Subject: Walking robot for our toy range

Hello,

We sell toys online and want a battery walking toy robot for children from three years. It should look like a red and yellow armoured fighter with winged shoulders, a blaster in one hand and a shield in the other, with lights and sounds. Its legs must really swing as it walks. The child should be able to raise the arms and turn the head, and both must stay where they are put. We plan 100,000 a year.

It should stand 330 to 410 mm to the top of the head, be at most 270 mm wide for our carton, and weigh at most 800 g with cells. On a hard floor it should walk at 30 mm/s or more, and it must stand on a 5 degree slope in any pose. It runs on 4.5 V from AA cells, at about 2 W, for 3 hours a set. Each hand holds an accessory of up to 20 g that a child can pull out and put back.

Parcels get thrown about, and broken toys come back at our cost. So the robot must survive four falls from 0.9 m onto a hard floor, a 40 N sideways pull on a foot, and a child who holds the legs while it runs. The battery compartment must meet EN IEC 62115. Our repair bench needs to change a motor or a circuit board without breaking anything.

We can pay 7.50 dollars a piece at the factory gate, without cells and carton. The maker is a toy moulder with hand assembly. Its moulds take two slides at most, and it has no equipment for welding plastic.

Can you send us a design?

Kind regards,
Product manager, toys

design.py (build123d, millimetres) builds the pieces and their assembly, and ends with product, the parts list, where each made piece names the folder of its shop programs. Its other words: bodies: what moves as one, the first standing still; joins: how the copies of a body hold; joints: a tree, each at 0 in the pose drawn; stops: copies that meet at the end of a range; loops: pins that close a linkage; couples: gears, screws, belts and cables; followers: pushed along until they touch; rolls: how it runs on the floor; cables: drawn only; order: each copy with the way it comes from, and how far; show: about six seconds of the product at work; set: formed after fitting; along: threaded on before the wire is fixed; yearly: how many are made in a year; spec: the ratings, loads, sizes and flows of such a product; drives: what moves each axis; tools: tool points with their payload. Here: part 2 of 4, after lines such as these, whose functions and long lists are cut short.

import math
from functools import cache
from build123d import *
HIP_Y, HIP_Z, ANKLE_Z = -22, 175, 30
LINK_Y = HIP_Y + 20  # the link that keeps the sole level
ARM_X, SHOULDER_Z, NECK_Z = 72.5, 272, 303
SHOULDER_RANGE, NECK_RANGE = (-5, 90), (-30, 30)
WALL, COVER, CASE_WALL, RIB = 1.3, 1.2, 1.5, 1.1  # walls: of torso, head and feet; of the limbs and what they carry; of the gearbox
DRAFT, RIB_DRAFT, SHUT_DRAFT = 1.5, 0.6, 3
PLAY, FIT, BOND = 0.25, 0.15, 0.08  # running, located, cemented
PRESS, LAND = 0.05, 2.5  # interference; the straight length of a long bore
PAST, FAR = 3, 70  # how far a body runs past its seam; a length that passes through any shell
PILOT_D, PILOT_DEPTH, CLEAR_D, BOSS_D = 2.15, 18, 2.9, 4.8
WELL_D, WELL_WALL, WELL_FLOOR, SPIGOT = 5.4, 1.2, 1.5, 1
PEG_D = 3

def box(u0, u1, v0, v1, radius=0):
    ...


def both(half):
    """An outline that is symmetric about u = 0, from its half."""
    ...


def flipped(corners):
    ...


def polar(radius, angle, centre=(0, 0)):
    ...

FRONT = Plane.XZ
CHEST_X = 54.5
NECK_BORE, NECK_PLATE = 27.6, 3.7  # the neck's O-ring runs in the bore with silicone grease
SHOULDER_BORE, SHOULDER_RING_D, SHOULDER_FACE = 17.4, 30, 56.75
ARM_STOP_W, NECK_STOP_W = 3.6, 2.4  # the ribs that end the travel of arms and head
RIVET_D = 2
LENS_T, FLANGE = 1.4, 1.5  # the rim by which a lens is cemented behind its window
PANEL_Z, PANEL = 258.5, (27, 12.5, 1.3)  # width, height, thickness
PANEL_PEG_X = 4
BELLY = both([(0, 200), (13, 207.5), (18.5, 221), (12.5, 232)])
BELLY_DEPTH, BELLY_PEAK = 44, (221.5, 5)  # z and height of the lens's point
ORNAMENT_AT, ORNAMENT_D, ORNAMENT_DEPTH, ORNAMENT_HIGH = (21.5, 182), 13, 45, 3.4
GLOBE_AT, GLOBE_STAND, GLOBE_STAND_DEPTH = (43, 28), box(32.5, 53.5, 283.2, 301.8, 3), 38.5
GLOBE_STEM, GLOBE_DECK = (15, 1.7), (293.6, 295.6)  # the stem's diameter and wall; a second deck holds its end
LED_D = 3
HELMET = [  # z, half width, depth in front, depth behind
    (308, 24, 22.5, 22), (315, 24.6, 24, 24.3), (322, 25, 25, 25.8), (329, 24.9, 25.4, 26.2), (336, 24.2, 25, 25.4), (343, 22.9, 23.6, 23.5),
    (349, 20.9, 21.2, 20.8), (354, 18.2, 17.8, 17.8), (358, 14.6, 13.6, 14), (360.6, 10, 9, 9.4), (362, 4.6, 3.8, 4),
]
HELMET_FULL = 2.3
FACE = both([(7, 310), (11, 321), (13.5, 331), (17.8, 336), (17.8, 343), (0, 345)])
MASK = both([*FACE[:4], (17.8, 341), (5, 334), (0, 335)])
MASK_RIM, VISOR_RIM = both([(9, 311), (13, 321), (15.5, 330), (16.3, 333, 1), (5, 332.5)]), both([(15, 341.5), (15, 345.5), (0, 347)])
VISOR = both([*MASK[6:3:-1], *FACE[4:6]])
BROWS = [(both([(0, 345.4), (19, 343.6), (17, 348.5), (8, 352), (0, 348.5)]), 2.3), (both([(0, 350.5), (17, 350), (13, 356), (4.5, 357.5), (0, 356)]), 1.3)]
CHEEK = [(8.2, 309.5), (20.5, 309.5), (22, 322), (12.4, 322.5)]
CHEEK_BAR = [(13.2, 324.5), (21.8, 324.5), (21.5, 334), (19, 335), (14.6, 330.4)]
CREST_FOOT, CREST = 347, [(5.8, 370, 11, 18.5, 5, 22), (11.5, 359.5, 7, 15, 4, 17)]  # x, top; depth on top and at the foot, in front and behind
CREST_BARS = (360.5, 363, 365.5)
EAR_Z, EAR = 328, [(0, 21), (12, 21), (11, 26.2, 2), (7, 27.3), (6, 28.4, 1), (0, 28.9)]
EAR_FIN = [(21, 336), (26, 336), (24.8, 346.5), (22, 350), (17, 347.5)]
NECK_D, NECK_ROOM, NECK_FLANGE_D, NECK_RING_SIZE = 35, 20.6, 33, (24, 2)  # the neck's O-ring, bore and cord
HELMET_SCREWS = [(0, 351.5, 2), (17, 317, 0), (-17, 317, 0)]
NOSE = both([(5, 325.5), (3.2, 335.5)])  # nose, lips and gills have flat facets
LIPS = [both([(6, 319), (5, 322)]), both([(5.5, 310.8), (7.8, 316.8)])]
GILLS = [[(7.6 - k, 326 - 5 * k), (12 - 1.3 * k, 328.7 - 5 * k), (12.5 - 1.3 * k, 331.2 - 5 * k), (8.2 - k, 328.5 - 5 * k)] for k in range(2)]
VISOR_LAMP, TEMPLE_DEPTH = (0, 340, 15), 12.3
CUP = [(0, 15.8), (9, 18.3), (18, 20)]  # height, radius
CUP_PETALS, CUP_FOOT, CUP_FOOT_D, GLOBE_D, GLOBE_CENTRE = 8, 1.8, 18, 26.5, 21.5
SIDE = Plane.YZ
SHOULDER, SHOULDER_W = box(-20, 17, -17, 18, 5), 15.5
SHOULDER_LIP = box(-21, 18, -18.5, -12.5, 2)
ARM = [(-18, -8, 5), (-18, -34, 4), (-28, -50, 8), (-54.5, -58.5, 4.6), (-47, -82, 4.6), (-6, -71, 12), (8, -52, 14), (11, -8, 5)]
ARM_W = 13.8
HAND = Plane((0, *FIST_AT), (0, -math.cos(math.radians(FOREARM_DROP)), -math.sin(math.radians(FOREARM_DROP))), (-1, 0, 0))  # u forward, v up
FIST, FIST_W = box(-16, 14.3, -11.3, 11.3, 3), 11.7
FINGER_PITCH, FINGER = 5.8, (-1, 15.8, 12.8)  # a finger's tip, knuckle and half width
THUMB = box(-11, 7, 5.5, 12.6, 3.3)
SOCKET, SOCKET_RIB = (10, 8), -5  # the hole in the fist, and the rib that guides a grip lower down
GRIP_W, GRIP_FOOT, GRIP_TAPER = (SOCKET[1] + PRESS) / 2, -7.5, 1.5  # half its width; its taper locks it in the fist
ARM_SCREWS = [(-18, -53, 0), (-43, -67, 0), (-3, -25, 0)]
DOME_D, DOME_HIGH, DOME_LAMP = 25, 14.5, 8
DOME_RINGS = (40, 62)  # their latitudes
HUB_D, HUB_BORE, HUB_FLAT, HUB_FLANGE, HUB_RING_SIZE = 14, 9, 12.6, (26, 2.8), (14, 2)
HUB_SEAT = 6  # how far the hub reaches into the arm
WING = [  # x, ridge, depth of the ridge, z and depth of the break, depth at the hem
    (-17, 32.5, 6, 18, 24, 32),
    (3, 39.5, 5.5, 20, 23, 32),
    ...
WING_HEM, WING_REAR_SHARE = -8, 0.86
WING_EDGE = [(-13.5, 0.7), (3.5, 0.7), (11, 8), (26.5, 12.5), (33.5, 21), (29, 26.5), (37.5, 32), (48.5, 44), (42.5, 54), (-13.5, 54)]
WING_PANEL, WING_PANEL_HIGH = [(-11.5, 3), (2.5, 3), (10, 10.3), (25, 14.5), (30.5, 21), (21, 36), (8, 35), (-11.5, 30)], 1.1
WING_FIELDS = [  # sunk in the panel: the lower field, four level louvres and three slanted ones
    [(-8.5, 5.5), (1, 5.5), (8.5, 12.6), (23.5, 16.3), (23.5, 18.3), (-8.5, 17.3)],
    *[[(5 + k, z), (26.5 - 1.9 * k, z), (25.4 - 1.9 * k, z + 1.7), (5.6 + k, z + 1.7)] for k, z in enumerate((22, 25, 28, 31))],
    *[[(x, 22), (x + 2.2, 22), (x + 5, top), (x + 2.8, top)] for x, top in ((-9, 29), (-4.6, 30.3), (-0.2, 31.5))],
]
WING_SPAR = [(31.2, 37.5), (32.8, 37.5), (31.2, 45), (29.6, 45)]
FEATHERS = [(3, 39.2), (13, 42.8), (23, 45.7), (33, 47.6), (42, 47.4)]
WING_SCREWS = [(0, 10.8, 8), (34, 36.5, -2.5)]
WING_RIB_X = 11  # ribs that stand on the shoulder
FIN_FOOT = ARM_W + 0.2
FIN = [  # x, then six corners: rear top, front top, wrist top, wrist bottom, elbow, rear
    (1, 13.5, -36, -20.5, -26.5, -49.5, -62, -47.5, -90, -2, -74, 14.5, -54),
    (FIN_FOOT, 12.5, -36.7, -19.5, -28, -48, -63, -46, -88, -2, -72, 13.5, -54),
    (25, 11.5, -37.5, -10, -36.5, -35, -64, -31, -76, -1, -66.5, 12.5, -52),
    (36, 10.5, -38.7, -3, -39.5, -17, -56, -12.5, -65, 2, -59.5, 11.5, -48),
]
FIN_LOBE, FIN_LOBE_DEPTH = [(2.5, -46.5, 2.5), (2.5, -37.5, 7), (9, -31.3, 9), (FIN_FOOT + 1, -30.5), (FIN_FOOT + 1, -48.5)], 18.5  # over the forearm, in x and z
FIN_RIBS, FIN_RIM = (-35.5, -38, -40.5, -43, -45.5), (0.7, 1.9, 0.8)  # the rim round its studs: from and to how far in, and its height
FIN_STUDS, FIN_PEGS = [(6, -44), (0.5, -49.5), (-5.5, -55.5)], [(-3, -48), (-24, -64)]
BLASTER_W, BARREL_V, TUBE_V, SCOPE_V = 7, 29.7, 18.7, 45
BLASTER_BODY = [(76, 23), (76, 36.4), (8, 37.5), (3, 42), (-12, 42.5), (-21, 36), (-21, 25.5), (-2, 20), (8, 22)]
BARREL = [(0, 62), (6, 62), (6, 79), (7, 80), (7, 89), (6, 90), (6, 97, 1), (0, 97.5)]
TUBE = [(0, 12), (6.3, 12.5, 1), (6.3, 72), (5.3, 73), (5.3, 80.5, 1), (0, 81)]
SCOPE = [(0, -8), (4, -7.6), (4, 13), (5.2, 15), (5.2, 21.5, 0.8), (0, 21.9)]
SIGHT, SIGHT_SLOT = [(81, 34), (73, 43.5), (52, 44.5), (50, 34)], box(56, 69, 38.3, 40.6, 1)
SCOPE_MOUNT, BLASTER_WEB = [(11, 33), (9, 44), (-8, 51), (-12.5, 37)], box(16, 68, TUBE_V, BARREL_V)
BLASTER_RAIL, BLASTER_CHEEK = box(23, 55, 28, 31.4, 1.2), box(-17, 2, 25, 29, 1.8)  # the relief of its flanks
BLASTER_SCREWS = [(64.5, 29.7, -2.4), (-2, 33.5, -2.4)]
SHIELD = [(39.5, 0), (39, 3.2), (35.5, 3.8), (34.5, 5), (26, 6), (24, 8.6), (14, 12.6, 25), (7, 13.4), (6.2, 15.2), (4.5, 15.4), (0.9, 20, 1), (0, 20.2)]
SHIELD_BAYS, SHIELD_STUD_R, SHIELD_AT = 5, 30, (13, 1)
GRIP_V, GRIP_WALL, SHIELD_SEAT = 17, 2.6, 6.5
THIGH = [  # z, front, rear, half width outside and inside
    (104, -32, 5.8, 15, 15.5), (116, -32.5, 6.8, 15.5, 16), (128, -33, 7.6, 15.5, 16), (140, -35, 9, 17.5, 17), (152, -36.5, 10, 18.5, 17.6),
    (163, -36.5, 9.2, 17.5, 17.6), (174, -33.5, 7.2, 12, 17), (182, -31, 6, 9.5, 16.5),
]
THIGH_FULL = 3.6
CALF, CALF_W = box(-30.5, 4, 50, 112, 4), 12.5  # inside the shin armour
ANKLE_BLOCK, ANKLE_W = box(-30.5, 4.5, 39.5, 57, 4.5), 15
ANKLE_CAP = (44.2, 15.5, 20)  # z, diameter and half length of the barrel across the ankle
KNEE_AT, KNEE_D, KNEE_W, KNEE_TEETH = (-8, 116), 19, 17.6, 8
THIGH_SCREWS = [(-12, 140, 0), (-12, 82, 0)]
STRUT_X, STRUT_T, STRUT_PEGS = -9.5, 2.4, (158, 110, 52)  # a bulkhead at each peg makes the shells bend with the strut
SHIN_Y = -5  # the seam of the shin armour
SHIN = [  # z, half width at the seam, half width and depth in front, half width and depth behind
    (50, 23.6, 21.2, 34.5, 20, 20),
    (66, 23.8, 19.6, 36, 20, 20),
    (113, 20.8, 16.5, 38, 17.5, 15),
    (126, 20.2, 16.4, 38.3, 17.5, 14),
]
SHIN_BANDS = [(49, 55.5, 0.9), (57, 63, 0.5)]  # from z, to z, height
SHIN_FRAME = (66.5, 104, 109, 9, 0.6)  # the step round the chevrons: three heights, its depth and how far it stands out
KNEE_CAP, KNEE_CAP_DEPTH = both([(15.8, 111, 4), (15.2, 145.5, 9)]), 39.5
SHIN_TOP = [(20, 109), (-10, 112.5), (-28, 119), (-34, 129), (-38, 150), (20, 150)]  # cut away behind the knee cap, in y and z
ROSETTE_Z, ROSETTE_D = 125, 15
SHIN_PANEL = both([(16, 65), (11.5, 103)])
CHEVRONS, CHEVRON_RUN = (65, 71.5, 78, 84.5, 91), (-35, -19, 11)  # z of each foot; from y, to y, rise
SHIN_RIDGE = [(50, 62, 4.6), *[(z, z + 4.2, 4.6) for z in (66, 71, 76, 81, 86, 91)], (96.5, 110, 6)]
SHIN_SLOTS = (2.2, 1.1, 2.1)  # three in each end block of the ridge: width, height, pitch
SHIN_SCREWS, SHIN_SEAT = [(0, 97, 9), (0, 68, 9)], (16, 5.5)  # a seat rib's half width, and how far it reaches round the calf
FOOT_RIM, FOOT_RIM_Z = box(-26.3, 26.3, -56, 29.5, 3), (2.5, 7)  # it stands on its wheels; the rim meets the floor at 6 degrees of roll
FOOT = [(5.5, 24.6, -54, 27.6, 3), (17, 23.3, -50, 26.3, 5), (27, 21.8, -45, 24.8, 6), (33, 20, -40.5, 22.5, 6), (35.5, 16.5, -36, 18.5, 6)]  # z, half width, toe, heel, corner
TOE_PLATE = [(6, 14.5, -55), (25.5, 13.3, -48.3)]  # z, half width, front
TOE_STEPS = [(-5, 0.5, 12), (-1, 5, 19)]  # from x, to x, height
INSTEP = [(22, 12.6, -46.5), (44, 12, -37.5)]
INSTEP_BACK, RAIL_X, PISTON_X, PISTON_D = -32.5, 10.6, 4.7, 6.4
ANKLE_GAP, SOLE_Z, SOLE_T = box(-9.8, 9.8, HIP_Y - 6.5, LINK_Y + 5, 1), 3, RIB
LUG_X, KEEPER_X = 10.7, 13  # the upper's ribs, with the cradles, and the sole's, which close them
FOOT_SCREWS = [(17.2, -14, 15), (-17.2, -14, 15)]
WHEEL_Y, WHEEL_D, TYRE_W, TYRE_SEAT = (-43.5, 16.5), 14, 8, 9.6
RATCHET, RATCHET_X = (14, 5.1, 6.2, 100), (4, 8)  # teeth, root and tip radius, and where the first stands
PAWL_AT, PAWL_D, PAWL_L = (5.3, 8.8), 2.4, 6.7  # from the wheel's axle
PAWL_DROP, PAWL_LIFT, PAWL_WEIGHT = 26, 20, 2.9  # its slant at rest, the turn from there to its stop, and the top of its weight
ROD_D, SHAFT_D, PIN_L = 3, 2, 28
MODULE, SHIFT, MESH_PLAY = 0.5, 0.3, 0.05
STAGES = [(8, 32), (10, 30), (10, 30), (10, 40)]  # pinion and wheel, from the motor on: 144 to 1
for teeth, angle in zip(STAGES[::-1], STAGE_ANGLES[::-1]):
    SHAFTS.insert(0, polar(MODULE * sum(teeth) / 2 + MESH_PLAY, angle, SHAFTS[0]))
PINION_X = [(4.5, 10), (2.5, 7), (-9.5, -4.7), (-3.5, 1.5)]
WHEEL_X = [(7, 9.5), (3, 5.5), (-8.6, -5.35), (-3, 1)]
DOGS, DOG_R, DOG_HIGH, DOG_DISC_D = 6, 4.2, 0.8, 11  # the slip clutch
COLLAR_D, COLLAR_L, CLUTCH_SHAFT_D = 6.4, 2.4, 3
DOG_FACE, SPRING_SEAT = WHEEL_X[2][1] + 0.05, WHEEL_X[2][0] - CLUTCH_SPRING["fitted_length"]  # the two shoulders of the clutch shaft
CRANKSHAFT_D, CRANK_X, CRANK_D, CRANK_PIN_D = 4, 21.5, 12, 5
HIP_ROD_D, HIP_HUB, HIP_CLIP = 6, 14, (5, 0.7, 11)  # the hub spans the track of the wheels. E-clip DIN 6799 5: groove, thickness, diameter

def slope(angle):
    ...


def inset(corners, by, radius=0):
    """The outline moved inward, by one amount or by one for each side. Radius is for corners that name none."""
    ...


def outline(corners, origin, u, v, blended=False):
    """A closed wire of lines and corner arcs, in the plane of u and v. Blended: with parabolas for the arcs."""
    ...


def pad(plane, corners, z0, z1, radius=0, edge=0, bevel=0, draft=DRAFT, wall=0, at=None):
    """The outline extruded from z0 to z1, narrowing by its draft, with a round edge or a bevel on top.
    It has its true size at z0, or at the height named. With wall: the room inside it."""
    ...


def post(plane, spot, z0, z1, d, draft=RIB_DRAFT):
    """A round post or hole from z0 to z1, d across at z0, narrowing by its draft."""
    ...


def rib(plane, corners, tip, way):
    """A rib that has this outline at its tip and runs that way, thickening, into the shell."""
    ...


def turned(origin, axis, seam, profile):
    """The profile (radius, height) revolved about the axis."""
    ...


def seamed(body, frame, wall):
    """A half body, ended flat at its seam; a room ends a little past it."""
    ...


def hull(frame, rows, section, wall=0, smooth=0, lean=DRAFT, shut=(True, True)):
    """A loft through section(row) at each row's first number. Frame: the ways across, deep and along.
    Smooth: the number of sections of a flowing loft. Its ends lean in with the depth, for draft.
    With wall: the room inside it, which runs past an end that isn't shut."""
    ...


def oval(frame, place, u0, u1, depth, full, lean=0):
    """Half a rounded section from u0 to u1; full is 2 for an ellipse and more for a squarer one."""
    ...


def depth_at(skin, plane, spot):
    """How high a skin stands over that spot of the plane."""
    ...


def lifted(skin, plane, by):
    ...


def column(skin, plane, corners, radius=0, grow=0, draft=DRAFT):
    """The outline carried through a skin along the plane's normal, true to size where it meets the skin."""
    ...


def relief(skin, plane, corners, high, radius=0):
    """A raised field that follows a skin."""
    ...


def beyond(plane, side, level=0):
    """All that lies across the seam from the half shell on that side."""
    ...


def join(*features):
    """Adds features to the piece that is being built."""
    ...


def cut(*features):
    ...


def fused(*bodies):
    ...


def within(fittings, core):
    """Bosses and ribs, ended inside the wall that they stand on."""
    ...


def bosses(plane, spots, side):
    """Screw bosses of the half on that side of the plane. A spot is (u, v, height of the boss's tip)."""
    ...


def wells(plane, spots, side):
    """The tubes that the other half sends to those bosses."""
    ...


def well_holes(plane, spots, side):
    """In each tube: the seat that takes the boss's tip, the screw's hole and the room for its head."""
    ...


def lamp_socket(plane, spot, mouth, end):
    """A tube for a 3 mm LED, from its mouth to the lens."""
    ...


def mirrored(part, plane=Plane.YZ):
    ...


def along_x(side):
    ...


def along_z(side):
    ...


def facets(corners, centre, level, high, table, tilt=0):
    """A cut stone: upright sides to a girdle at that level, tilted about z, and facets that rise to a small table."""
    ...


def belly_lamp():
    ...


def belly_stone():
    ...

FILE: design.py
def make_belly_lens():
    stone, seat = belly_stone(), BELLY_DEPTH - WALL - BOND
    sides_of = lambda less: pad(FRONT, inset(BELLY, less, 1), seat - 1.2, BELLY_DEPTH + 8, at=BELLY_DEPTH)
    with BuildPart() as lens:
        add(stone & sides_of(FIT))
        add(pad(FRONT, inset(BELLY, -FLANGE, 1), seat - 1.2, seat, draft=0))
        add(lifted(stone, FRONT, -LENS_T - 0.2) & sides_of(LENS_T), mode=Mode.SUBTRACT)
        add(lamp_socket(FRONT, belly_lamp(), belly_lamp()[2], BELLY_DEPTH + 8) & lifted(stone, FRONT, -LENS_T / 2))
    return lens.part


def make_chest_panel():
    wide, high, thick = PANEL
    with BuildPart() as panel:
        with BuildSketch():
            RectangleRounded(wide, high, 2)
        extrude(amount=thick, taper=8)
        with Locations((0, 0, thick)):
            with GridLocations(wide / 5 - 0.2, high - 3.4, 5, 2):
                Cone(RIVET_D / 2, 0.4, 1.4)
            with GridLocations(wide - 3.6, 1, 2, 1):
                Cone(RIVET_D / 2, 0.4, 1.4)
        with GridLocations(2 * PANEL_PEG_X, 1, 2, 1):
            Cylinder(PEG_D / 2 - BOND, 2.8, align=(Align.CENTER, Align.CENTER, Align.MAX))
    return panel.part


def make_hip_ornament():
    with BuildPart() as ornament:
        with BuildSketch():
            RegularPolygon(ORNAMENT_D / 2, 12)
        with BuildSketch(Plane.XY.offset(1)):
            RegularPolygon(ORNAMENT_D / 2 - 0.1, 12)
        with BuildSketch(Plane.XY.offset(ORNAMENT_HIGH)):
            RegularPolygon(0.8, 12)
        loft(ruled=True)
        Cylinder(PEG_D / 2 - BOND, 3, align=(Align.CENTER, Align.CENTER, Align.MAX))
    return ornament.part


def cup(wall=0):
    petals = lambda radius: [(*polar(radius - k % 2 * (radius - 14.5) / 2.2, 180 * k / CUP_PETALS + 22), 2 if k % 2 else 5) for k in range(2 * CUP_PETALS)]
    rows = [(z + wall * (1 if z < CUP[-1][0] else 2), radius) for z, radius in CUP]
    return Solid.make_loft([outline(inset(petals(radius), wall), Vector(0, 0, z), Vector(1, 0, 0), Vector(0, 1, 0)) for z, radius in rows])


def make_globe_cup():
    """Its hollow stem is cemented in two decks of the back, and a cone leads the load from it to the globe's rim."""
    (stem, wall), end = GLOBE_STEM, GLOBE_DECK[0] - GLOBE_STAND[2][1] - CUP_FOOT - BOND
    r = stem / 2
    with BuildPart() as holder:
        add(cup())
        add(cup(WALL), mode=Mode.SUBTRACT)
        with BuildSketch(Plane.XZ):
            Polygon((r - wall, 0), (r - wall + 0.1, end), (r - 0.4, end), (r - 0.1, end + 0.5), (r, -CUP_FOOT), (CUP_FOOT_D / 2, -CUP_FOOT), (GLOBE_D / 2 + 1, 0), align=None)
        revolve(axis=Axis.Z)
        Hole((LED_D + BOND) / 2)
    return holder.part


def make_globe():
    r = GLOBE_D / 2
    with BuildPart() as globe:
        with BuildSketch(Plane.XZ):
            with BuildLine():
                for less in (0, LENS_T):
                    Line((r + 0.4 - less, WALL), (r - less, GLOBE_CENTRE))
                    CenterArc((0, GLOBE_CENTRE), r - less, 0, 90)
                Line((r + 0.4, WALL), (r + 0.4 - LENS_T, WALL))
                Line((0, GLOBE_CENTRE + r), (0, GLOBE_CENTRE + r - LENS_T))
            make_face()
        revolve(axis=Axis.Z)
    return globe.part


# ---------------------------------------------------------------- head


@cache
def skull(side, wall=0, floor=None):
    z0, z1 = HELMET[0][0], HELMET[-1][0]
    wires = []
    for k, (z, half, front, rear) in enumerate(HELMET):
        rise = max((z - EAR_Z) / (z1 - EAR_Z), 0) ** 2
        less = wall * math.sqrt(1 - 0.9 * rise)
        place = z - wall * rise if k else z0 + (wall if floor is None else floor)
        wires.append(oval(along_z(side), place, less - half, half - less, (front if side > 0 else rear) - less, HELMET_FULL, DRAFT * (k == 0)))
    return seamed(Solid.make_loft(wires), along_z(side), wall)


def neck(wall=0):
    """The neck with the groove of its friction ring and the flange that traps it."""
    r, groove, flange = NECK_BORE / 2 - 0.2, NECK_RING_SIZE[0] / 2, NECK_FLANGE_D / 2
    if wall:
        less = WALL - wall
        return [(0, -11), (NECK_ROOM / 2 + less, -11), (NECK_ROOM / 2 + less, 1.5 - less), (NECK_D / 2 - wall, 2 - less), (NECK_D / 2 - wall, 9), (0, 10)]
    return [(0, -7.4), (flange, -6.3), (flange, -4.6), (r, -4.35), (r, -3.3), (groove, -3.2), (groove, -0.8), (r, -0.7), (r, 0.2), (NECK_D / 2, 0.5), (NECK_D / 2, 7), (0, 8)]


def crest_section(top, high, low):
    return [(CREST_FOOT, -PAST, 0), (CREST_FOOT + 0.5, low, 0), ((CREST_FOOT + top) / 2, low - 1.5, 4), (top - 0.5, high, 4), (top, -PAST, 0)]


def helmet_forms(side, wall=0):
    crest = [(x, top, *(depths[:2] if side > 0 else depths[2:])) for x, top, *depths in CREST]
    ear = inset([(-EAR[1][0], EAR[1][1] - 2 * wall), (EAR[1][0], EAR[1][1] - 2 * wall), EAR[2][:2], (0, EAR[3][1] + 1), (-EAR[2][0], EAR[2][1])], wall)
    ear = [(0, ear[0][1]), *[c[:2] for c in ear[1:4]]] if wall else EAR
    return [
        skull(side, wall),
        hull(along_x(side), flipped(crest[::-1]) + crest, crest_section, wall, lean=3),
        turned((0, 0, NECK_Z), (0, 0, 1), (0, side, 0), neck(wall)),
        *[turned((0, 0, EAR_Z), (s, 0, 0), (0, side, 0), [(max(c[0], 0), *c[1:]) for c in ear]) for s in (1, -1)],
    ]


@cache
def helmet_core(side):
    return fused(beyond(FRONT, side), *helmet_forms(side, WALL / 2))


def helmet_half(side, details):
    with BuildPart() as half:
        join(*helmet_forms(side))
        add([pad(FRONT, corners, -side, side * 3.8, radius=1.3, bevel=1, draft=3) for corners in (EAR_FIN, flipped(EAR_FIN))] + details)
        cut(beyond(FRONT, side), *helmet_forms(side, WALL))
    return half.part


def make_helmet_front():
    skin = skull(1)
    (z0, d0, _), (z1, d1, _) = crest_section(*CREST[0][1:4])[2:4]
    details = [relief(skin, FRONT, corners, high, 0.6) for corners, high in BROWS]
    details += [relief(skin, FRONT, way, high, 0.6) for corners, high in ((CHEEK, 1.2), (CHEEK_BAR, 1.7)) for way in (corners, flipped(corners))]
    details += [pad(FRONT, box(-3.5, 3.5, z - 0.7, z + 0.7), 9, d0 + (d1 - d0) * (z - z0) / (z1 - z0) + 0.6) for z in CREST_BARS]
    with BuildPart() as front:
        add(helmet_half(1, details))
        join(*within(bosses(FRONT, HELMET_SCREWS, 1), helmet_core(1)))
        add(column(skin, FRONT, FACE), mode=Mode.SUBTRACT)
    return front.part


def travel_notch(inner, outer, stop, start, end):
    """The gap in a flange in which a stop rib lets it turn between two angles."""
    half = stop / 2 + 0.03
    flank = lambda angle, way, radius: polar(half, angle + 90 * way, polar(radius, angle))
    with BuildSketch() as notch:
        Polygon(flank(start, -1, 1), flank(start, -1, outer + 3), polar(2 * outer, (start + end) / 2), flank(end, 1, outer + 3), flank(end, 1, 1), align=None)
        Circle(inner, mode=Mode.SUBTRACT)
    return notch.sketch


def make_helmet_rear():
    with BuildPart() as rear:
        add(helmet_half(-1, []))
        join(*within(wells(FRONT, HELMET_SCREWS, 1), helmet_core(-1)))
        cut(*well_holes(FRONT, HELMET_SCREWS, 1))
        with BuildSketch(Plane.XY.offset(NECK_Z - 8)):
            add(travel_notch(NECK_BORE / 2 - 0.1, NECK_FLANGE_D / 2, NECK_STOP_W, 90 - NECK_RANGE[1], 90 - NECK_RANGE[0]))
        extrude(amount=4, mode=Mode.SUBTRACT)
    return rear.part


def mask_back():
    """What lies behind mask and visor; the flat blunts their edges at the temples."""
    return skull(1, WALL + BOND + 1.2, -2), beyond(FRONT, 1, TEMPLE_DEPTH)


def make_face_mask():
    skin, face = skull(1), skull(1, 0.9, -1)
    level = depth_at(face, FRONT, (0, NOSE[0][1]))
    nose = facets(NOSE, (0, NOSE[0][1] + 2), level - 0.4, 2.6, 0.45)
    with BuildPart() as mask:
        add(column(skin, FRONT, MASK, grow=-PLAY) & face)
        add(column(skin, FRONT, MASK_RIM) & skull(1, WALL + BOND))
        join(*[relief(face, FRONT, corners, 1.8, 0.8) for corners in LIPS])
        join(*[relief(face, FRONT, way, 1.5, 0.4) for corners in GILLS for way in (corners, flipped(corners))])
        add(nose & column(skin, FRONT, MASK, grow=-2 * PLAY))
        cut(*mask_back())
    return mask.part


def make_visor():
    skin = skull(1)
    with BuildPart() as visor:
        add(column(skin, FRONT, VISOR, grow=-PLAY) & skull(1, 0.5))
        add(column(skin, FRONT, VISOR_RIM) & skull(1, WALL + BOND))
        cut(*mask_back())
        add(lamp_socket(FRONT, VISOR_LAMP, VISOR_LAMP[2], 30) & skull(1, WALL))
    return visor.part


# ---------------------------------------------------------------- arms


def arm_forms(side, wall=0):
    return [
        pad(SIDE, SHOULDER, -side, side * SHOULDER_W, edge=3, wall=wall, at=0),
        pad(SIDE, SHOULDER_LIP, -side, side * (SHOULDER_W + 0.8 if side > 0 else SHOULDER_W - 0.4), bevel=1, wall=wall, at=0),
        pad(SIDE, ARM, -side, side * ARM_W, edge=4, wall=wall, at=0),
        pad(HAND, FIST, side, -side * FIST_W, edge=2.2, wall=wall, at=0),
    ]


@cache
def arm_core(side):
    return fused(beyond(SIDE, side), *arm_forms(side, COVER / 2))


def shank(top, more=PRESS):
    """The outline of a tapered grip, or of its socket, from its foot up."""
    return both([((SOCKET[0] + more) / 2 + (v - FIST[2][1]) * slope(GRIP_TAPER), v) for v in (GRIP_FOOT, top)])


def arm_gaps(side):
    """The socket in the fist, and the holes through which the wing's posts pass."""
    return [
        pad(HAND, shank(FIST[2][1] + 4, 0), side, -side * SOCKET[1] / 2, draft=SHUT_DRAFT, at=0),
        post(FRONT, WING_SCREWS[0], 10, 24, BOSS_D + 0.5, 0),
        post(FRONT, WING_SCREWS[0], -10, -24, WELL_D + 2 * WELL_WALL + 0.8, 0),
    ]


def arm_half(side):
    back, front, wide = FINGER
    with BuildPart() as half:
        join(*arm_forms(side))
        join(*[pad(HAND, box(back, front, v - 3.3, v + 3.3, 2.9), side, -side * wide, edge=2.2, at=0) for v in [(k - 1.5) * FINGER_PITCH for k in range(4)]])
        if side < 0:
            add(pad(HAND, THUMB, -1, wide + 0.8, edge=2.5, at=0))
        cut(beyond(SIDE, side), *arm_forms(side, COVER))
        join(*within([rib(HAND, box(FIST[0][0] + 1, FIST[1][0] - 1, SOCKET_RIB, SOCKET_RIB + RIB), 0, -side)], arm_core(side)))
        cut(*arm_gaps(side))
    return half.part


@cache
def make_left_arm_outer():
    with BuildPart() as outer:
        add(arm_half(1))
        join(*within(bosses(SIDE, ARM_SCREWS, 1), arm_core(1)))
        with BuildSketch(SIDE.offset(SHOULDER_W - COVER)):
            Circle(DOME_D / 2 + FIT)
        extrude(amount=2 * COVER, mode=Mode.SUBTRACT)
        cut(*[post(SIDE, spot, ARM_W - 2, ARM_W, PEG_D, 0) for spot in FIN_PEGS])
    return outer.part


def hub_key(more=0):
    """The hub's end: round with one flat, so that it goes in one way."""
    with BuildSketch() as key:
        Circle(HUB_D / 2 + more)
        with Locations((HUB_FLAT - HUB_D / 2 + more, 0)):
            Rectangle(HUB_D, HUB_D, align=(Align.MIN, Align.CENTER), mode=Mode.SUBTRACT)
    return key.sketch


def hub_socket():
    with BuildPart() as socket:
        with BuildSketch(SIDE.offset(-SHOULDER_W)):
            add(hub_key(BOND / 2))
        extrude(amount=HUB_SEAT, taper=1)
    return socket.part


@cache
def make_left_arm_inner():
    with BuildPart() as inner:
        add(arm_half(-1))
        join(*within(wells(SIDE, ARM_SCREWS, 1), arm_core(-1)))
        add(post(SIDE, (0, 0), 1 - SHOULDER_W, HUB_SEAT - SHOULDER_W, HUB_D + 3))
        cut(*well_holes(SIDE, ARM_SCREWS, 1))
        cut(hub_socket())
    return inner.part


def make_right_arm_outer():
    return mirrored(make_left_arm_outer())


def make_right_arm_inner():
    return mirrored(make_left_arm_inner())


@cache
def make_left_shoulder_hub():
    """Its z is the robot's x. The flange runs behind the torso's wall, the friction ring in its bore."""
    inside, face = CHEST_X - WALL - 0.55, ARM_X - SHOULDER_W
    with BuildPart() as hub:
        with BuildSketch(Plane.XY.offset(inside)):
            Circle(HUB_FLANGE[0] / 2)
            for turn in (0, 180):
                add(travel_notch(SHOULDER_BORE / 2 - 0.1, HUB_FLANGE[0] / 2, ARM_STOP_W, *[end + turn for end in SHOULDER_RANGE]), mode=Mode.SUBTRACT)
        extrude(amount=-HUB_FLANGE[1], taper=-1)
        with BuildSketch(Plane.XY.offset(inside)):
            Circle(SHOULDER_BORE / 2 - 0.2)
        extrude(amount=WALL + 0.2, taper=1)
        add(post(Plane.XY, (0, 0), face, inside, HUB_D, -1))
        with BuildSketch(Plane.XY.offset(face)):
            add(hub_key())
        extrude(amount=HUB_SEAT, taper=1)
        chamfer(hub.faces().sort_by(Axis.Z)[-1].edges(), 0.4)
        add(post(Plane.XY, (0, 0), inside - HUB_FLANGE[1], face + HUB_SEAT, HUB_BORE, 1), mode=Mode.SUBTRACT)
    return hub.part


def make_right_shoulder_hub():
    return mirrored(make_left_shoulder_hub(), Plane.XY)


def make_shoulder_dome():
    """It stands on the inside of the shoulder's outer wall."""
    r, top, ball = DOME_D / 2, COVER + DOME_HIGH, DOME_D / 2 - 1
    base = top - ball
    with BuildPart() as dome:
        with BuildSketch(Plane.XZ):
            with BuildLine():
                Polyline((ball, base), (r - 0.1, base - 0.6), (r, 0), (r + 1, 0), (r + 1, -1.2), (r - 2.2, -1.2), (ball - LENS_T, base))
                for less in (0, LENS_T):
                    CenterArc((0, base), ball - less, 0, 90)
                Line((0, top), (0, top - LENS_T))
            make_face()
        revolve(axis=Axis.Z)
        for radius, z, bead in [(ball + 0.25, base - 0.2, 0.55), *[(*polar(ball - 0.15, angle, (0, base)), 0.45) for angle in DOME_RINGS]]:
            with Locations((0, 0, z)):
                Torus(radius, bead)
        add(lamp_socket(Plane.XY, (0, 0), DOME_LAMP, top - 1))
    return dome.part


@cache
def wing(side, wall=0):
    k = 1 if side > 0 else WING_REAR_SHARE
    section = lambda ridge, crown, z, depth, hem: [(WING_HEM, -PAST, 0), (WING_HEM + 1, hem * k, 0), (z, depth * k, 12), (ridge - 1, crown, 5), (ridge, -PAST, 0)]
    return hull(along_x(side), WING, section, wall, smooth=8)


@cache
def wing_core(side):
    return beyond(FRONT, side).fuse(wing(side, COVER / 2))


def wing_half(side):
    skin, outward = wing(side), FRONT if side > 0 else Plane((0, 0, 0), (-1, 0, 0), (0, 1, 0))
    panel, spar, *fields = [corners if side > 0 else flipped(corners) for corners in (WING_PANEL, WING_SPAR, *WING_FIELDS)]
    frame = column(skin, outward, panel, 0.8).cut(*[column(skin, outward, corners, 0.4, draft=-DRAFT) for corners in fields])
    with BuildPart() as half:
        add(skin)
        join(frame & lifted(skin, outward, WING_PANEL_HIGH), relief(skin, outward, spar, WING_PANEL_HIGH, 0.6))
        join(*[pad(FRONT, [(x - 7, z - 8), (x + 2, z - 6), (x + 0.5, z + 2.2), (x - 8.5, z - 1.6)], -side, side * (8 - x / 14), radius=2.4, bevel=1, draft=4) for x, z in FEATHERS])
        cut(beyond(FRONT, side), wing(side, COVER))
        add(pad(FRONT, WING_EDGE, -side, side * 40, radius=1.5, draft=1, at=side * 20), mode=Mode.INTERSECT)
    return half.part


def wing_seats(side):
    """Ribs beside the screw's post, which bear on the front or the back of the shoulder, and two that stand on its top."""
    (x, z, _), face, top = WING_SCREWS[0], -SHOULDER[side < 0][0] + side * 0.05, SHOULDER[2][1] - WING_RIB_X * slope(DRAFT) + 0.2
    beside = [rib(FRONT, box(x + s * (BOSS_D / 2 - 0.5), x + s * 7, z - RIB / 2, z + RIB / 2), face, side) for s in (1, -1)]
    return beside + [rib(FRONT, box(s * WING_RIB_X - 0.5, s * WING_RIB_X + 0.5, top, FAR), 0, side) for s in (1, -1)]


@cache
def make_left_wing_front():
    with BuildPart() as front:
        add(wing_half(1))
        join(*within(bosses(FRONT, WING_SCREWS, 1) + wing_seats(1), wing_core(1)))
    return front.part


@cache
def make_left_wing_rear():
    with BuildPart() as rear:
        add(wing_half(-1))
        join(*within(wells(FRONT, WING_SCREWS, 1) + wing_seats(-1), wing_core(-1)))
        cut(*well_holes(FRONT, WING_SCREWS, 1))
    return rear.part


def make_right_wing_front():
    return mirrored(make_left_wing_front())


def make_right_wing_rear():
    return mirrored(make_left_wing_rear())


@cache
def fin(wall=0):
    section = lambda *row: [(y, z, 6) for y, z in zip(row[::2], row[1::2])]
    return hull(((0, 1, 0), (0, 0, 1), (1, 0, 0)), FIN, section, wall, smooth=18, lean=0, shut=(False, True))


def fin_opening():
    """All that lies inside the arm's outer face, but for the lobe."""
    return beyond(SIDE, 1, FIN_FOOT) - pad(FRONT, FIN_LOBE, FIN_LOBE_DEPTH, FAR, draft=0)


@cache
def make_left_forearm_fin():
    ribs = [pad(FRONT, [(0, z - 0.7), (19, z - 0.4), (19, z + 0.4), (0, z + 0.7)], 10, FAR, draft=0) & lifted(fin(), FRONT, 0.5) for z in FIN_RIBS]
    studs = [turned((FIN[-1][0], *spot), (1, 0, 0), (0, 1, 0), [(0, -0.5), (2, -0.5), (1.8, 1.6, 1.5), (0, 1.7)]) for spot in FIN_STUDS]
    pegs = [post(SIDE, spot, ARM_W - 3, FIN_FOOT + 1, PEG_D - 2 * BOND, 0) + post(SIDE, spot, ARM_W + BOND, 40, PEG_D + 1, -RIB_DRAFT) for spot in FIN_PEGS]
    (x, *face), (outer, inner, high) = FIN[-1], FIN_RIM
    face = [(y, z, 6) for y, z in zip(face[::2], face[1::2])]
    rim = pad(SIDE, inset(face, outer), x - 0.5, x + high, draft=5, at=x) - pad(SIDE, inset(face, inner), x - 1, x + 2 * high, draft=-5, at=x)
    with BuildPart() as guard:
        join(fin(), *ribs, *studs, rim)
        cut(fin(COVER), fin_opening())
        join(*within(pegs, fin(COVER / 2)))
    return guard.part


def make_right_forearm_fin():
    return mirrored(make_left_forearm_fin())


# ---------------------------------------------------------------- blaster and shield


def blaster_forms(side, wall=0):
    def barrel(v, profile):
        r, u0, u1 = min(c[0] for c in profile if c[0]) - wall, profile[0][1] + wall, profile[-1][1] - wall
        return turned((0, v, 0), (1, 0, 0), (0, 0, -side), [(0, u0), (r, u0 + 0.4), (r, u1 - 0.5), (0, u1)] if wall else profile)

    return [
        pad(Plane.XY, BLASTER_BODY, -side, side * BLASTER_W, radius=2.6, bevel=2, wall=wall, at=0),
        pad(Plane.XY, SCOPE_MOUNT, -side, side * 4.6, radius=2, wall=wall, at=0),
        pad(Plane.XY, BLASTER_WEB, -side, side * 4.2, wall=wall, at=0),
        pad(Plane.XY, shank(BARREL_V), -side, side * GRIP_W, draft=SHUT_DRAFT, wall=wall, at=0),
        barrel(BARREL_V, BARREL), barrel(TUBE_V, TUBE), barrel(SCOPE_V, SCOPE),
    ]


@cache
def blaster_core(side):
    return fused(beyond(Plane.XY, side), *blaster_forms(side, COVER / 2))


def muzzles():
    return [post(SIDE, (v, 0), profile[-1][1] - 3, profile[-1][1] + 3, d, 0) for v, profile, d in ((BARREL_V, BARREL, 6.5), (TUBE_V, TUBE, 5), (SCOPE_V, SCOPE, 4.4))]


def blaster_half(side):
    with BuildPart() as half:
        join(*blaster_forms(side))
        add(pad(Plane.XY, SIGHT, -side, side * 2.5, radius=1.5, bevel=0.8, at=0))
        join(*[pad(Plane.XY, corners, side * 3, side * (BLASTER_W + 0.9), bevel=0.6) for corners in (BLASTER_RAIL, BLASTER_CHEEK)])
        join(*[post(Plane.XY, spot, side * 3, side * (BLASTER_W + 1.2), d, 8) for spot, d in zip(BLASTER_SCREWS, (9.6, 12.5))])
        cut(beyond(Plane.XY, side), *blaster_forms(side, COVER), *muzzles(), pad(Plane.XY, SIGHT_SLOT, -3, 3, draft=0))
    return half.part


def make_blaster_outer():
    with BuildPart() as outer:
        add(blaster_half(1))
        join(*within(bosses(Plane.XY, BLASTER_SCREWS, 1), blaster_core(1)))
    return outer.part


def make_blaster_inner():
    with BuildPart() as inner:
        add(blaster_half(-1))
        join(*within(wells(Plane.XY, BLASTER_SCREWS, 1), blaster_core(-1)))
        cut(*well_holes(Plane.XY, BLASTER_SCREWS, 1))
    return inner.part


def shield(wall=0):
    if not wall:
        return turned((0, 0, 0), (0, 0, 1), (1, 0, 0), [(0, 0), *SHIELD])
    rim, top = SHIELD[0][0] - wall, SHIELD[-1][1] - 1.5 * wall
    inside = [(r - wall * (0.4 if r < SHIELD[2][0] else 0), z - wall * 1.05, *radius) for r, z, *radius in SHIELD[2:8]]
    return turned((0, 0, 0), (0, 0, 1), (1, 0, 0), [(0, -1), (rim + 0.1, -1), (rim - 0.4, SHIELD[1][1] - wall), *inside[:-1], (SHIELD[-3][0] + 0.8 - wall, SHIELD[7][1] - wall), (0, top)])


def sector(r0, r1, angle, half, z0, z1):
    """A raised arc of the shield's face."""
    arc = lambda r, way: [polar(r, angle - way * half), (*polar(r / math.cos(math.radians(half)), angle), r), polar(r, angle + way * half)]
    return pad(Plane.XY, arc(r1, 1) + arc(r0, -1), z0, z1, draft=6)


def shield_dimples():
    """They core out the spikes."""
    return [post(Plane.XY, polar(SHIELD_STUD_R, 90 + 360 * k / SHIELD_BAYS), 3, 7, 5, 25) for k in range(SHIELD_BAYS)]


def make_shield():
    bays = [90 + 360 * k / SHIELD_BAYS for k in range(SHIELD_BAYS)]
    between = 180 / SHIELD_BAYS
    with BuildPart() as disc:
        add(shield())
        join(*[sector(24.6, 34.3, angle + between, 19, 4.4, 7) for angle in bays])
        join(*[sector(37, 41.2, angle, 17, 0, 4.4) for angle in bays])
        for radius, turn, d, high in ((SHIELD_STUD_R, 90, 7.5, 10.3), (SHIELD_STUD_R, 90 + between, 5, 8)):
            with PolarLocations(radius, SHIELD_BAYS, turn):
                with Locations((0, 0, 4.8)):
                    Cone(d / 2, 0.7, high - 4.8, align=(Align.CENTER, Align.CENTER, Align.MIN))
        cut(shield(COVER), *shield_dimples())
        seat = inset(box(-GRIP_W, GRIP_W, GRIP_V - 4, GRIP_V + 4), -0.03)
        join(*within([rib(Plane.XY, inset(seat, -RIB - 0.2), 2.5, 1) - pad(Plane.XY, seat, 0, 20, draft=RIB_DRAFT, at=SHIELD_SEAT)], shield(COVER / 2)))
    return disc.part

def shield_grip(z0, z1, wall=0):
    """An angle in the hand's plane."""
    low, high, end = SHIELD_AT[1] + GRIP_V - 4, SHIELD_AT[1] + GRIP_V + 4, SHIELD_AT[0] + SHIELD_SEAT
    (foot, knee, _, heel), back = shank(low), shank(high)[2]
    return pad(Plane.XY, [heel, foot, (*knee, 1), (end, low), (end, high), (*back, 5)], z0, z1, draft=SHUT_DRAFT, wall=wall, at=0)


def make_shield_grip():
    with BuildPart() as grip:
        join(shield_grip(0, GRIP_W), shield_grip(0, -GRIP_W))
        cut(shield_grip(-GRIP_W, GRIP_W, GRIP_WALL))
    return grip.part


# ---------------------------------------------------------------- legs


@cache
def thigh(side, wall=0):
    rows = [(z, front + wall, rear - wall, (outer if side > 0 else inner) - wall) for z, front, rear, outer, inner in THIGH]
    rows[0], rows[-1] = (rows[0][0] + wall, *rows[0][1:]), (rows[-1][0] + 2 * bool(wall), *rows[-1][1:])
    frame = (0, 1, 0), (side, 0, 0), (0, 0, 1)
    return seamed(Solid.make_loft([oval(frame, *row, THIGH_FULL, DRAFT * ((row is rows[0]) - (row is rows[-1]))) for row in rows]), frame, wall)


def thigh_forms(side, wall=0):
    z, d, half = ANKLE_CAP
    return [
        thigh(side, wall),
        pad(SIDE, CALF, -side, side * CALF_W, edge=3, wall=wall, at=0),
        pad(SIDE, ANKLE_BLOCK, -side, side * ANKLE_W, edge=3.5, wall=wall, at=0),
        turned((0, HIP_Y - 0.5, z), (side, 0, 0), (0, 0, 1), inset([(-wall, -2), (d / 2, -2), (d / 2 - 0.6, half, 6), (-wall, half)], [-wall, wall, wall, wall])),
        turned((0, *KNEE_AT), (side, 0, 0), (0, 0, -1), [(0, 5), (KNEE_D / 2 + 0.5 - wall, 5), (KNEE_D / 2 - wall, KNEE_W - 0.6 - wall, 1.2), (0, KNEE_W - 0.6 - wall)]),
    ]


@cache
def thigh_core(side):
    return fused(beyond(SIDE, side), *thigh_forms(side, COVER / 2))


def thigh_gaps(side):
    """Holes for the posts of the shin armour; inside, the way out for strut and link."""
    gaps = [post(FRONT, spot, y, y + way * 10, d, 0) for spot in SHIN_SCREWS for y, way, d in ((25, 1, BOSS_D + 0.5), (1, -1, WELL_D + 2 * WELL_WALL + 0.8))]
    low = ANKLE_BLOCK[0][1]
    return gaps + ([pad(SIDE, box(HIP_Y - 5, LINK_Y + 4, low - 6, low + 4), 1, STRUT_X - 0.5, draft=SHUT_DRAFT, at=STRUT_X)] if side < 0 else [])


def thigh_half(side):
    cog = lambda angle: [polar(r, angle + turn, KNEE_AT) for r, turn in ((5.5, -13), (KNEE_D / 2 + 1.3, -10), (KNEE_D / 2 + 1.3, 10), (5.5, 13))]
    with BuildPart() as half:
        join(*thigh_forms(side), post(SIDE, KNEE_AT, side * (KNEE_W - 1), side * KNEE_W, 9.6, 40))
        join(*[pad(SIDE, cog(360 * (k + 0.5) / KNEE_TEETH), side * 5, side * KNEE_W, at=side * KNEE_W) for k in range(KNEE_TEETH)])
        cut(beyond(SIDE, side), *thigh_forms(side, COVER), *thigh_gaps(side))
    return half.part


def bulkhead(z, side):
    """It ends clear of the strut and the link."""
    return rib(SIDE, box(-FAR, FAR, z - 0.5, z + 0.5), STRUT_X + (HIP_HUB + 1 if side > 0 else -0.5), side)


@cache
def make_left_thigh_outer():
    with BuildPart() as outer:
        add(thigh_half(1))
        web = STRUT_X + STRUT_T + 0.1
        keepers = [post(SIDE, (HIP_Y, z), web, 30, 4.4, -RIB_DRAFT) + bulkhead(z, 1) - post(SIDE, (HIP_Y, z), web, 20, PILOT_D) for z in STRUT_PEGS]
        join(*within(wells(SIDE, THIGH_SCREWS, -1) + keepers, thigh_core(1)))
        cut(*well_holes(SIDE, THIGH_SCREWS, -1))
    return outer.part


def hip_notch():
    return pad(SIDE, box(HIP_Y - 5.5, LINK_Y + 16, HIP_Z - 6.5, HIP_Z + 20, 3), -4, -22, draft=-SHUT_DRAFT, at=-12)


@cache
def make_left_thigh_inner():
    with BuildPart() as inner:
        add(thigh_half(-1))
        add(hip_notch(), mode=Mode.SUBTRACT)
        pegs = [post(SIDE, (HIP_Y, z), STRUT_X, -30, 4.1, -RIB_DRAFT) + post(SIDE, (HIP_Y, z), STRUT_X, STRUT_X + STRUT_T - 0.2, PEG_D - 0.05, 1) + bulkhead(z, -1) for z in STRUT_PEGS]
        join(*within(bosses(SIDE, THIGH_SCREWS, -1) + pegs, thigh_core(-1)))
    return inner.part


def make_right_thigh_outer():
    return mirrored(make_left_thigh_outer())


def make_right_thigh_inner():
    return mirrored(make_left_thigh_inner())


def shin_rows(side):
    """Rows of z, half width at the seam, half width of the face, depth."""
    return [(z, seam, *(row[:2] if side > 0 else row[2:])) for z, seam, *row in SHIN]


def shin_row(side, z):
    rows = shin_rows(side)
    a, b = next((pair for pair in zip(rows, rows[1:]) if z <= pair[1][0]))
    return [p + (q - p) * (z - a[0]) / (b[0] - a[0]) for p, q in zip(a, b)]


def shin_section(seam, face, depth):
    return both([(seam, -PAST, 0), (face, depth, 4.5)])


def shin_forms(side, wall=0):
    """The shin armour is built about its own seam."""
    forms = [hull(along_z(side), shin_rows(side), shin_section, wall, shut=(False, True))]
    return forms + ([pad(FRONT, KNEE_CAP, 21, KNEE_CAP_DEPTH, edge=4, wall=wall, at=33), shin_panel(wall)] if side > 0 else [])


@cache
def shin_core(side):
    return fused(beyond(FRONT, side), *shin_forms(side, COVER / 2))


def shin_top():
    return pad(SIDE, [(y - SHIN_Y, z, 4 if -36 < y < -20 else 0) for y, z in SHIN_TOP], -30, 30, draft=0)


def shin_half(side, details):
    bands = [hull(along_z(side), [shin_row(side, z0), shin_row(side, z1)], lambda *row: inset(shin_section(*row), -high)) for z0, z1, high in SHIN_BANDS]
    ridge = [pad(FRONT, box(17, shin_row(side, (z0 + z1) / 2)[1] + high, z0 + 0.5, z1, 1.9), -side, side * 3.6, edge=1.3, draft=3, at=0) for z0, z1, high in SHIN_RIDGE]
    wide, tall, pitch = SHIN_SLOTS
    slots = [(shin_row(side, (z0 + z1) / 2)[1] + high - 1.6, (z0 + z1) / 2 + k * pitch) for z0, z1, high in (SHIN_RIDGE[0], SHIN_RIDGE[-1]) for k in (-1, 0, 1)]
    with BuildPart() as half:
        join(*shin_forms(side), *bands)
        join(*ridge, *details)
        cut(*[pad(FRONT, box(x - wide, x, z - tall / 2, z + tall / 2), side * 3.2, side * 4, draft=-5) for x, z in slots])
        cut(beyond(FRONT, side), *shin_forms(side, COVER), shin_top())
    return half.part


def shin_seats(side):
    """Ribs on both sides of each screw. They lie on the calf and reach round its flanks, so that the screws clamp the armour to the leg."""
    (half, reach), face, flank = SHIN_SEAT, SHIN_Y - CALF[side < 0][0] + side * 0.02, CALF_W + 0.05
    calf = both([(0, -face), (flank, side * flank * slope(DRAFT) - face), (flank + FAR * slope(1), side * FAR - face)])
    ribs = [rib(FRONT, box(s * (BOSS_D / 2 - 0.5), s * half, z - 0.5, z + 0.5), face - side * reach, side) for _, z, _ in SHIN_SCREWS for s in (1, -1)]
    return [blank - pad(Plane.XY, calf, 0, HIP_Z, draft=0) for blank in ribs]


def chevron(z, hand):
    """A slanted step on the shin's flank, which fades into the flank toward the seam."""
    y0, y1, rise = CHEVRON_RUN

    def flank(y, height):
        _, seam, face, depth = shin_row(1, height)
        return seam + (face - seam) * (SHIN_Y - y + PAST) / (depth + PAST)

    ends = [(y0, z), (y1, z + rise)]
    wires = []
    for back in (0, 8):
        points = [(hand * (flank(y, height) + out + back * slope(1)), y - SHIN_Y + back, height + back * slope(1) * way) for (y, height), way, out in zip(ends + ends[::-1], (-1, 1, 1, -1), (0.75, 0.75, -1.2, -1.2))]
        wires.append(Wire.make_polygon(points))
    return Solid.make_loft(wires, ruled=True)


@cache
def make_left_shin_front():
    centre = FRONT.from_local_coords((0, ROSETTE_Z, KNEE_CAP_DEPTH))
    r = ROSETTE_D / 2
    petals = [pad(FRONT, [polar(2, a - 10, (0, ROSETTE_Z)), polar(r, a - 17, (0, ROSETTE_Z)), polar(r, a + 17, (0, ROSETTE_Z)), polar(2, a + 10, (0, ROSETTE_Z))], KNEE_CAP_DEPTH - 0.5, KNEE_CAP_DEPTH + 1.3, draft=8, at=KNEE_CAP_DEPTH) for a in range(0, 360, 45)]
    z0, z1, z2, depth, high = SHIN_FRAME
    step = lambda seam, face, _: both([(seam + high, -PAST), (seam + high - 0.6, depth)])
    details = [
        hull(along_z(1), [shin_row(1, z0), shin_row(1, z1 + 1)], step),
        hull(along_z(1), [shin_row(1, z1), shin_row(1, z2)], lambda *row: inset(shin_section(*row), -high - 0.2)),
        *petals,
        turned(centre, FRONT.z_dir, FRONT.x_dir, [(0, -0.5), (3, -0.5), (2.6, 2.6, 2.3), (0, 2.7)]),
        *[chevron(z, hand) for z in CHEVRONS for hand in (1, -1)],
    ]
    with BuildPart() as front:
        add(shin_half(1, details))
        join(*within(bosses(FRONT, SHIN_SCREWS, 1) + shin_seats(1), shin_core(1)))
    return front.part


def shin_panel(wall=0):
    """The raised field that carries the sticker."""
    low, high = [Vector(0, -shin_row(1, z)[3], z) for _, z in SHIN_PANEL[:2]]
    up = (high - low).normalized()
    face = Plane(low - up * SHIN_PANEL[0][1], (1, 0, 0), Vector(1, 0, 0).cross(up))
    return pad(face, SHIN_PANEL, -1, 2, radius=2.5, bevel=2.2, draft=5, wall=wall)


@cache
def make_left_shin_rear():
    with BuildPart() as rear:
        add(shin_half(-1, []))
        join(*within(wells(FRONT, SHIN_SCREWS, 1) + shin_seats(-1), shin_core(-1)))
        cut(*well_holes(FRONT, SHIN_SCREWS, 1))
    return rear.part


def make_right_shin_front():
    return mirrored(make_left_shin_front())


def make_right_shin_rear():
    return mirrored(make_left_shin_rear())


# ---------------------------------------------------------------- feet

UPRIGHT = (1, 0, 0), (0, 1, 0), (0, 0, 1)


def foot_forms(wall=0):
    return [
        pad(Plane.XY, FOOT_RIM, *FOOT_RIM_Z, edge=1, draft=3, wall=wall),
        hull(UPRIGHT, FOOT, lambda half, toe, heel, corner: box(-half, half, toe, heel, corner), wall, smooth=9, lean=0, shut=(False, True)),
        hull(UPRIGHT, INSTEP, lambda half, front: box(-half, half, front, INSTEP_BACK - (front - INSTEP[1][2]) / 12, 2), wall, lean=0, shut=(False, True)),
    ]


def toe_step(x0, x1, top):
    (z0, _, y0), (z1, _, y1) = TOE_PLATE
    return hull(UPRIGHT, [(z, z / 30, y0 + (y1 - y0) * (z - z0) / (z1 - z0)) for z in (z0, top)], lambda less, y: box(x0 + less, x1 - less, y - 0.5, y + 1), lean=0)


@cache
def foot_core(skin=WALL / 2):
    return fused(beyond(Plane.XY, 1, FOOT_RIM_Z[0]), *foot_forms(skin))


def axle_spots():
    """y, z and diameter of all that lies across a foot: axles, pawls and ankle pins."""
    wheels = [(y, WHEEL_D / 2, SHAFT_D) for y in WHEEL_Y]
    pawls = [(y + PAWL_AT[0], WHEEL_D / 2 + PAWL_AT[1], PAWL_D) for y in WHEEL_Y]
    return sorted(wheels + pawls + [(y, ANKLE_Z, ROD_D) for y in (HIP_Y, LINK_Y)])


def steps(levels):
    """A stepped edge through (y, z) levels, each step with draft."""
    points = [(-60, levels[0][1])]
    for (y0, z0), (y1, z1) in zip(levels, levels[1:]):
        lean = abs(z1 - z0) * slope(DRAFT) / 2
        points += [((y0 + y1) / 2 - lean, z0), ((y0 + y1) / 2 + lean, z1)] if z0 != z1 else []
    return [*points, (32, levels[-1][1])]


def pawl_stops():
    """Cross ribs that keep the pawls from falling over when the robot lies on its head."""
    reach, slant = math.hypot(PAWL_L, PAWL_WEIGHT), math.degrees(math.atan2(PAWL_WEIGHT, PAWL_L))
    tips = [polar(reach, 180 - slant + PAWL_DROP - PAWL_LIFT, (y + PAWL_AT[0], WHEEL_D / 2 + PAWL_AT[1])) for y in WHEEL_Y]
    return [rib(Plane.XY, box(-LUG_X, LUG_X, y - 0.9, y + 0.1), z + 0.02, 1) for y, z in tips]


def cradle_ribs():
    """Two ribs with an open cradle for each axle, pawl and pin. These lie in them by their weight while the foot is upside down."""
    spots = axle_spots()
    with BuildSketch(SIDE) as under:
        Polygon(*steps([(y, z - d / 2 - 0.8) for y, z, d in spots])[::-1], (-60, 0), (32, 0), align=None)
        for y, z, d in spots:
            r = d / 2 + 0.1
            with Locations((y, z)):
                Circle(r)
                Polygon((r, 0), (-r, 0), (-r - 0.05, -r), (-r - 0.45, -r - 0.8), (r + 0.45, -r - 0.8), (r + 0.05, -r), align=None)
    with BuildPart() as ribs:
        join(*[rib(Plane.XY, box(s * LUG_X - 0.5, s * LUG_X + 0.5, -60, 30), SOLE_Z + SOLE_T, 1) for s in (1, -1)])
        extrude(under.sketch, amount=2 * LUG_X, both=True, mode=Mode.SUBTRACT)
    return ribs.solids()


def make_foot():
    (z0, _, y0), (z1, _, y1) = INSTEP
    up = Vector(0, y1 - y0, z1 - z0).normalized()
    piston = [(0, 0), (PISTON_D / 2, 0), (PISTON_D / 2, 9), (PISTON_D / 2 - 0.7, 10), (PISTON_D / 2 - 0.7, 14), (PISTON_D / 2 - 0.5, 15), (PISTON_D / 2 - 0.5, 19.5, 2.4), (0, 20)]
    with BuildPart() as foot:
        join(*foot_forms())
        add(hull(UPRIGHT, TOE_PLATE, lambda half, front: box(-half, half, front, -43, 1.2), lean=0))
        join(*[toe_step(*step) for step in TOE_STEPS])
        join(*[hull(UPRIGHT, [(z - 0.3, front, z / 70) for z, _, front in INSTEP], lambda front, less: box(s * RAIL_X - 1.7 + less, s * RAIL_X + 1.7 - less, front - 2, front + 2.5, 0.5), lean=0) for s in (1, -1)])
        join(*[turned((s * PISTON_X, y0 + 1.3, z0), up, up.cross(Vector(1, 0, 0)), piston) for s in (1, -1)])
        cut(*foot_forms(WALL))
        join(*within(cradle_ribs(), foot_core(0.2)), *within(pawl_stops() + bosses(Plane.XY, FOOT_SCREWS, 1), foot_core()))
        add(pad(Plane.XY, ANKLE_GAP, FOOT[-1][0] - 3, FOOT[-1][0] + 1, draft=0), mode=Mode.SUBTRACT)
    return foot.part


def make_sole():
    low, top = SOLE_Z, SOLE_Z + SOLE_T
    spots = axle_spots()
    edge = pad(SIDE, [*steps([(y, z - d / 2 - 0.1) for y, z, d in spots]), (32, 0), (-60, 0)], -20, 20, draft=0)
    with BuildPart() as sole:
        add(pad(Plane.XY, inset(FOOT_RIM, WALL + FIT + 0.1), low, top, draft=0))
        for s in (1, -1):  # ribs that close the cradles, and carry the ankle pins
            add(pad(Plane.XY, box(s * KEEPER_X - 0.5, s * KEEPER_X + 0.5, spots[0][0] - 3, spots[-1][0] + 1.8), ANKLE_Z, top, draft=-RIB_DRAFT) & edge)
        join(*[pad(Plane.XY, box(-KEEPER_X, KEEPER_X, y - 0.5, y + 0.5), ANKLE_Z - 12, top, draft=-RIB_DRAFT) for y in (HIP_Y + 4, LINK_Y - 4)])
        join(*[post(Plane.XY, spot, spot[2] + SPIGOT, low, WELL_D + 2 * WELL_WALL, -RIB_DRAFT) for spot in FOOT_SCREWS])
        cut(*well_holes(Plane.XY, FOOT_SCREWS, 1))
        with BuildSketch(Plane.XY.offset(low)):
            with Locations(*[(0, y) for y in WHEEL_Y]):
                RectangleRounded(2 * RATCHET_X[1] + 1.4, WHEEL_D + 0.4, 1)
        extrude(amount=SOLE_T, mode=Mode.SUBTRACT)
    return sole.part


# ---------------------------------------------------------------- walking gear


def tube(z0, z1, d, bore=0, spot=(0, 0), plane=Plane.XY, draft=RIB_DRAFT):
    solid = post(plane, spot, z0, z1, d, draft)
    return solid - post(plane, spot, z0, z1, bore, 0) if bore else solid


def teeth(count):
    """Involute teeth of 20 degrees, the first on +x. Pinions are shifted out and wheels in."""
    shift, pressure = SHIFT if count < 20 else -SHIFT, math.radians(20)
    pitch = MODULE * count / 2
    base, root, tip = pitch * math.cos(pressure), pitch + MODULE * (shift - 1.2), pitch + MODULE * (shift + (0.95 if count < 20 else 1.15))
    involute = lambda angle: math.tan(angle) - angle
    half = lambda r: math.degrees((math.pi / 2 + 2 * shift * math.tan(pressure)) / count + involute(pressure) - involute(math.acos(min(base / r, 1))))
    start = max(base, root)
    radii = [start + (tip - start) * k for k in (0, 0.15, 0.5, 1)]
    edges = []
    for k in range(count):
        at = lambda r, turn: Vector(*polar(r, 360 * k / count + turn))
        for way in (-1, 1):
            edges.append(Edge.make_spline([at(r, way * half(r)) for r in radii]))
            edges += [Edge.make_line(at(root, way * half(start)), at(start, way * half(start)))] if start > root else []
        edges += [Edge.make_line(at(tip, -half(tip)), at(tip, half(tip))), Edge.make_line(at(root, half(start)), at(root, 360 / count - half(start)))]
    return Face(Wire(edges))


def gear(count, x0, x1):
    with BuildPart() as toothed:
        with BuildSketch(Plane.XY.offset(x0)):
            add(teeth(count))
        extrude(amount=x1 - x0)
    return toothed.part


def bore(x0, x1, d):
    """A bore with a lead-in at each end."""
    end = lambda x, way: [(0, x), (d / 2 + 0.25, x), (d / 2, x + way * 0.3)]
    return turned((0, 0, 0), (0, 0, 1), (1, 0, 0), end(x0, 1) + end(x1, -1)[::-1])


def make_motor_pinion():
    with BuildPart() as pinion:
        add(gear(STAGES[0][0], *PINION_X[0]))
        cut(bore(*PINION_X[0], SHAFT_D - PRESS))
    return pinion.part


def make_first_gear():
    with BuildPart() as compound:
        join(gear(STAGES[0][1], *WHEEL_X[0]), gear(STAGES[1][0], *PINION_X[1]))
        cut(bore(PINION_X[1][0], WHEEL_X[0][1], SHAFT_D - PRESS))
    return compound.part


def make_second_gear():
    with BuildPart() as compound:
        join(gear(STAGES[1][1], *WHEEL_X[1]), tube(WHEEL_X[1][0], PINION_X[2][1], 6.6), gear(STAGES[2][0], *PINION_X[2]))
        cut(bore(PINION_X[2][0], WHEEL_X[1][1], SHAFT_D - PRESS))
    return compound.part


def dogs(more=0):
    """Ramps of 45 degrees on the clutch pinion's disc, which lie in pockets of the clutch wheel."""
    face = DOG_FACE
    ramp = [(-1.3 - more, face + 0.2), (1.3 + more, face + 0.2), (1.1 - DOG_HIGH + more, face - DOG_HIGH - more), (DOG_HIGH - 1.1 - more, face - DOG_HIGH - more)]
    return [pad(SIDE, ramp, DOG_R - 1 - more, DOG_R + 1 + more, draft=0).rotate(Axis.Z, 360 * k / DOGS) for k in range(DOGS)]


def make_clutch_wheel():
    with BuildPart() as wheel:
        add(gear(STAGES[2][1], *WHEEL_X[2]))
        cut(*dogs(0.04), bore(*WHEEL_X[2], CLUTCH_SHAFT_D + FIT))
    return wheel.part


def make_clutch_pinion():
    with BuildPart() as pinion:
        join(gear(STAGES[3][0], *PINION_X[3]), tube(DOG_FACE, PINION_X[3][0], DOG_DISC_D, draft=0), *dogs())
        cut(bore(DOG_FACE, PINION_X[3][1], SHAFT_D - PRESS))
    return pinion.part


def make_spring_collar():
    with BuildPart() as collar:
        Cylinder(COLLAR_D / 2, COLLAR_L, align=(Align.CENTER, Align.CENTER, Align.MIN))
        cut(bore(0, COLLAR_L, SHAFT_D - PRESS))
    return collar.part


def make_output_gear():
    x0, x1 = WHEEL_X[3]
    with BuildPart() as wheel:
        add(gear(STAGES[3][1], x0, x1))
        with BuildSketch(Plane.XY.offset(x1)):  # cored out to a web
            Circle(7.8)
        extrude(amount=-2, mode=Mode.SUBTRACT)
        add(tube(x1 - 2, x1 + 4, CRANKSHAFT_D + 3.6))
        cut(bore(x0, x1 + 4, CRANKSHAFT_D - PRESS))
    return wheel.part
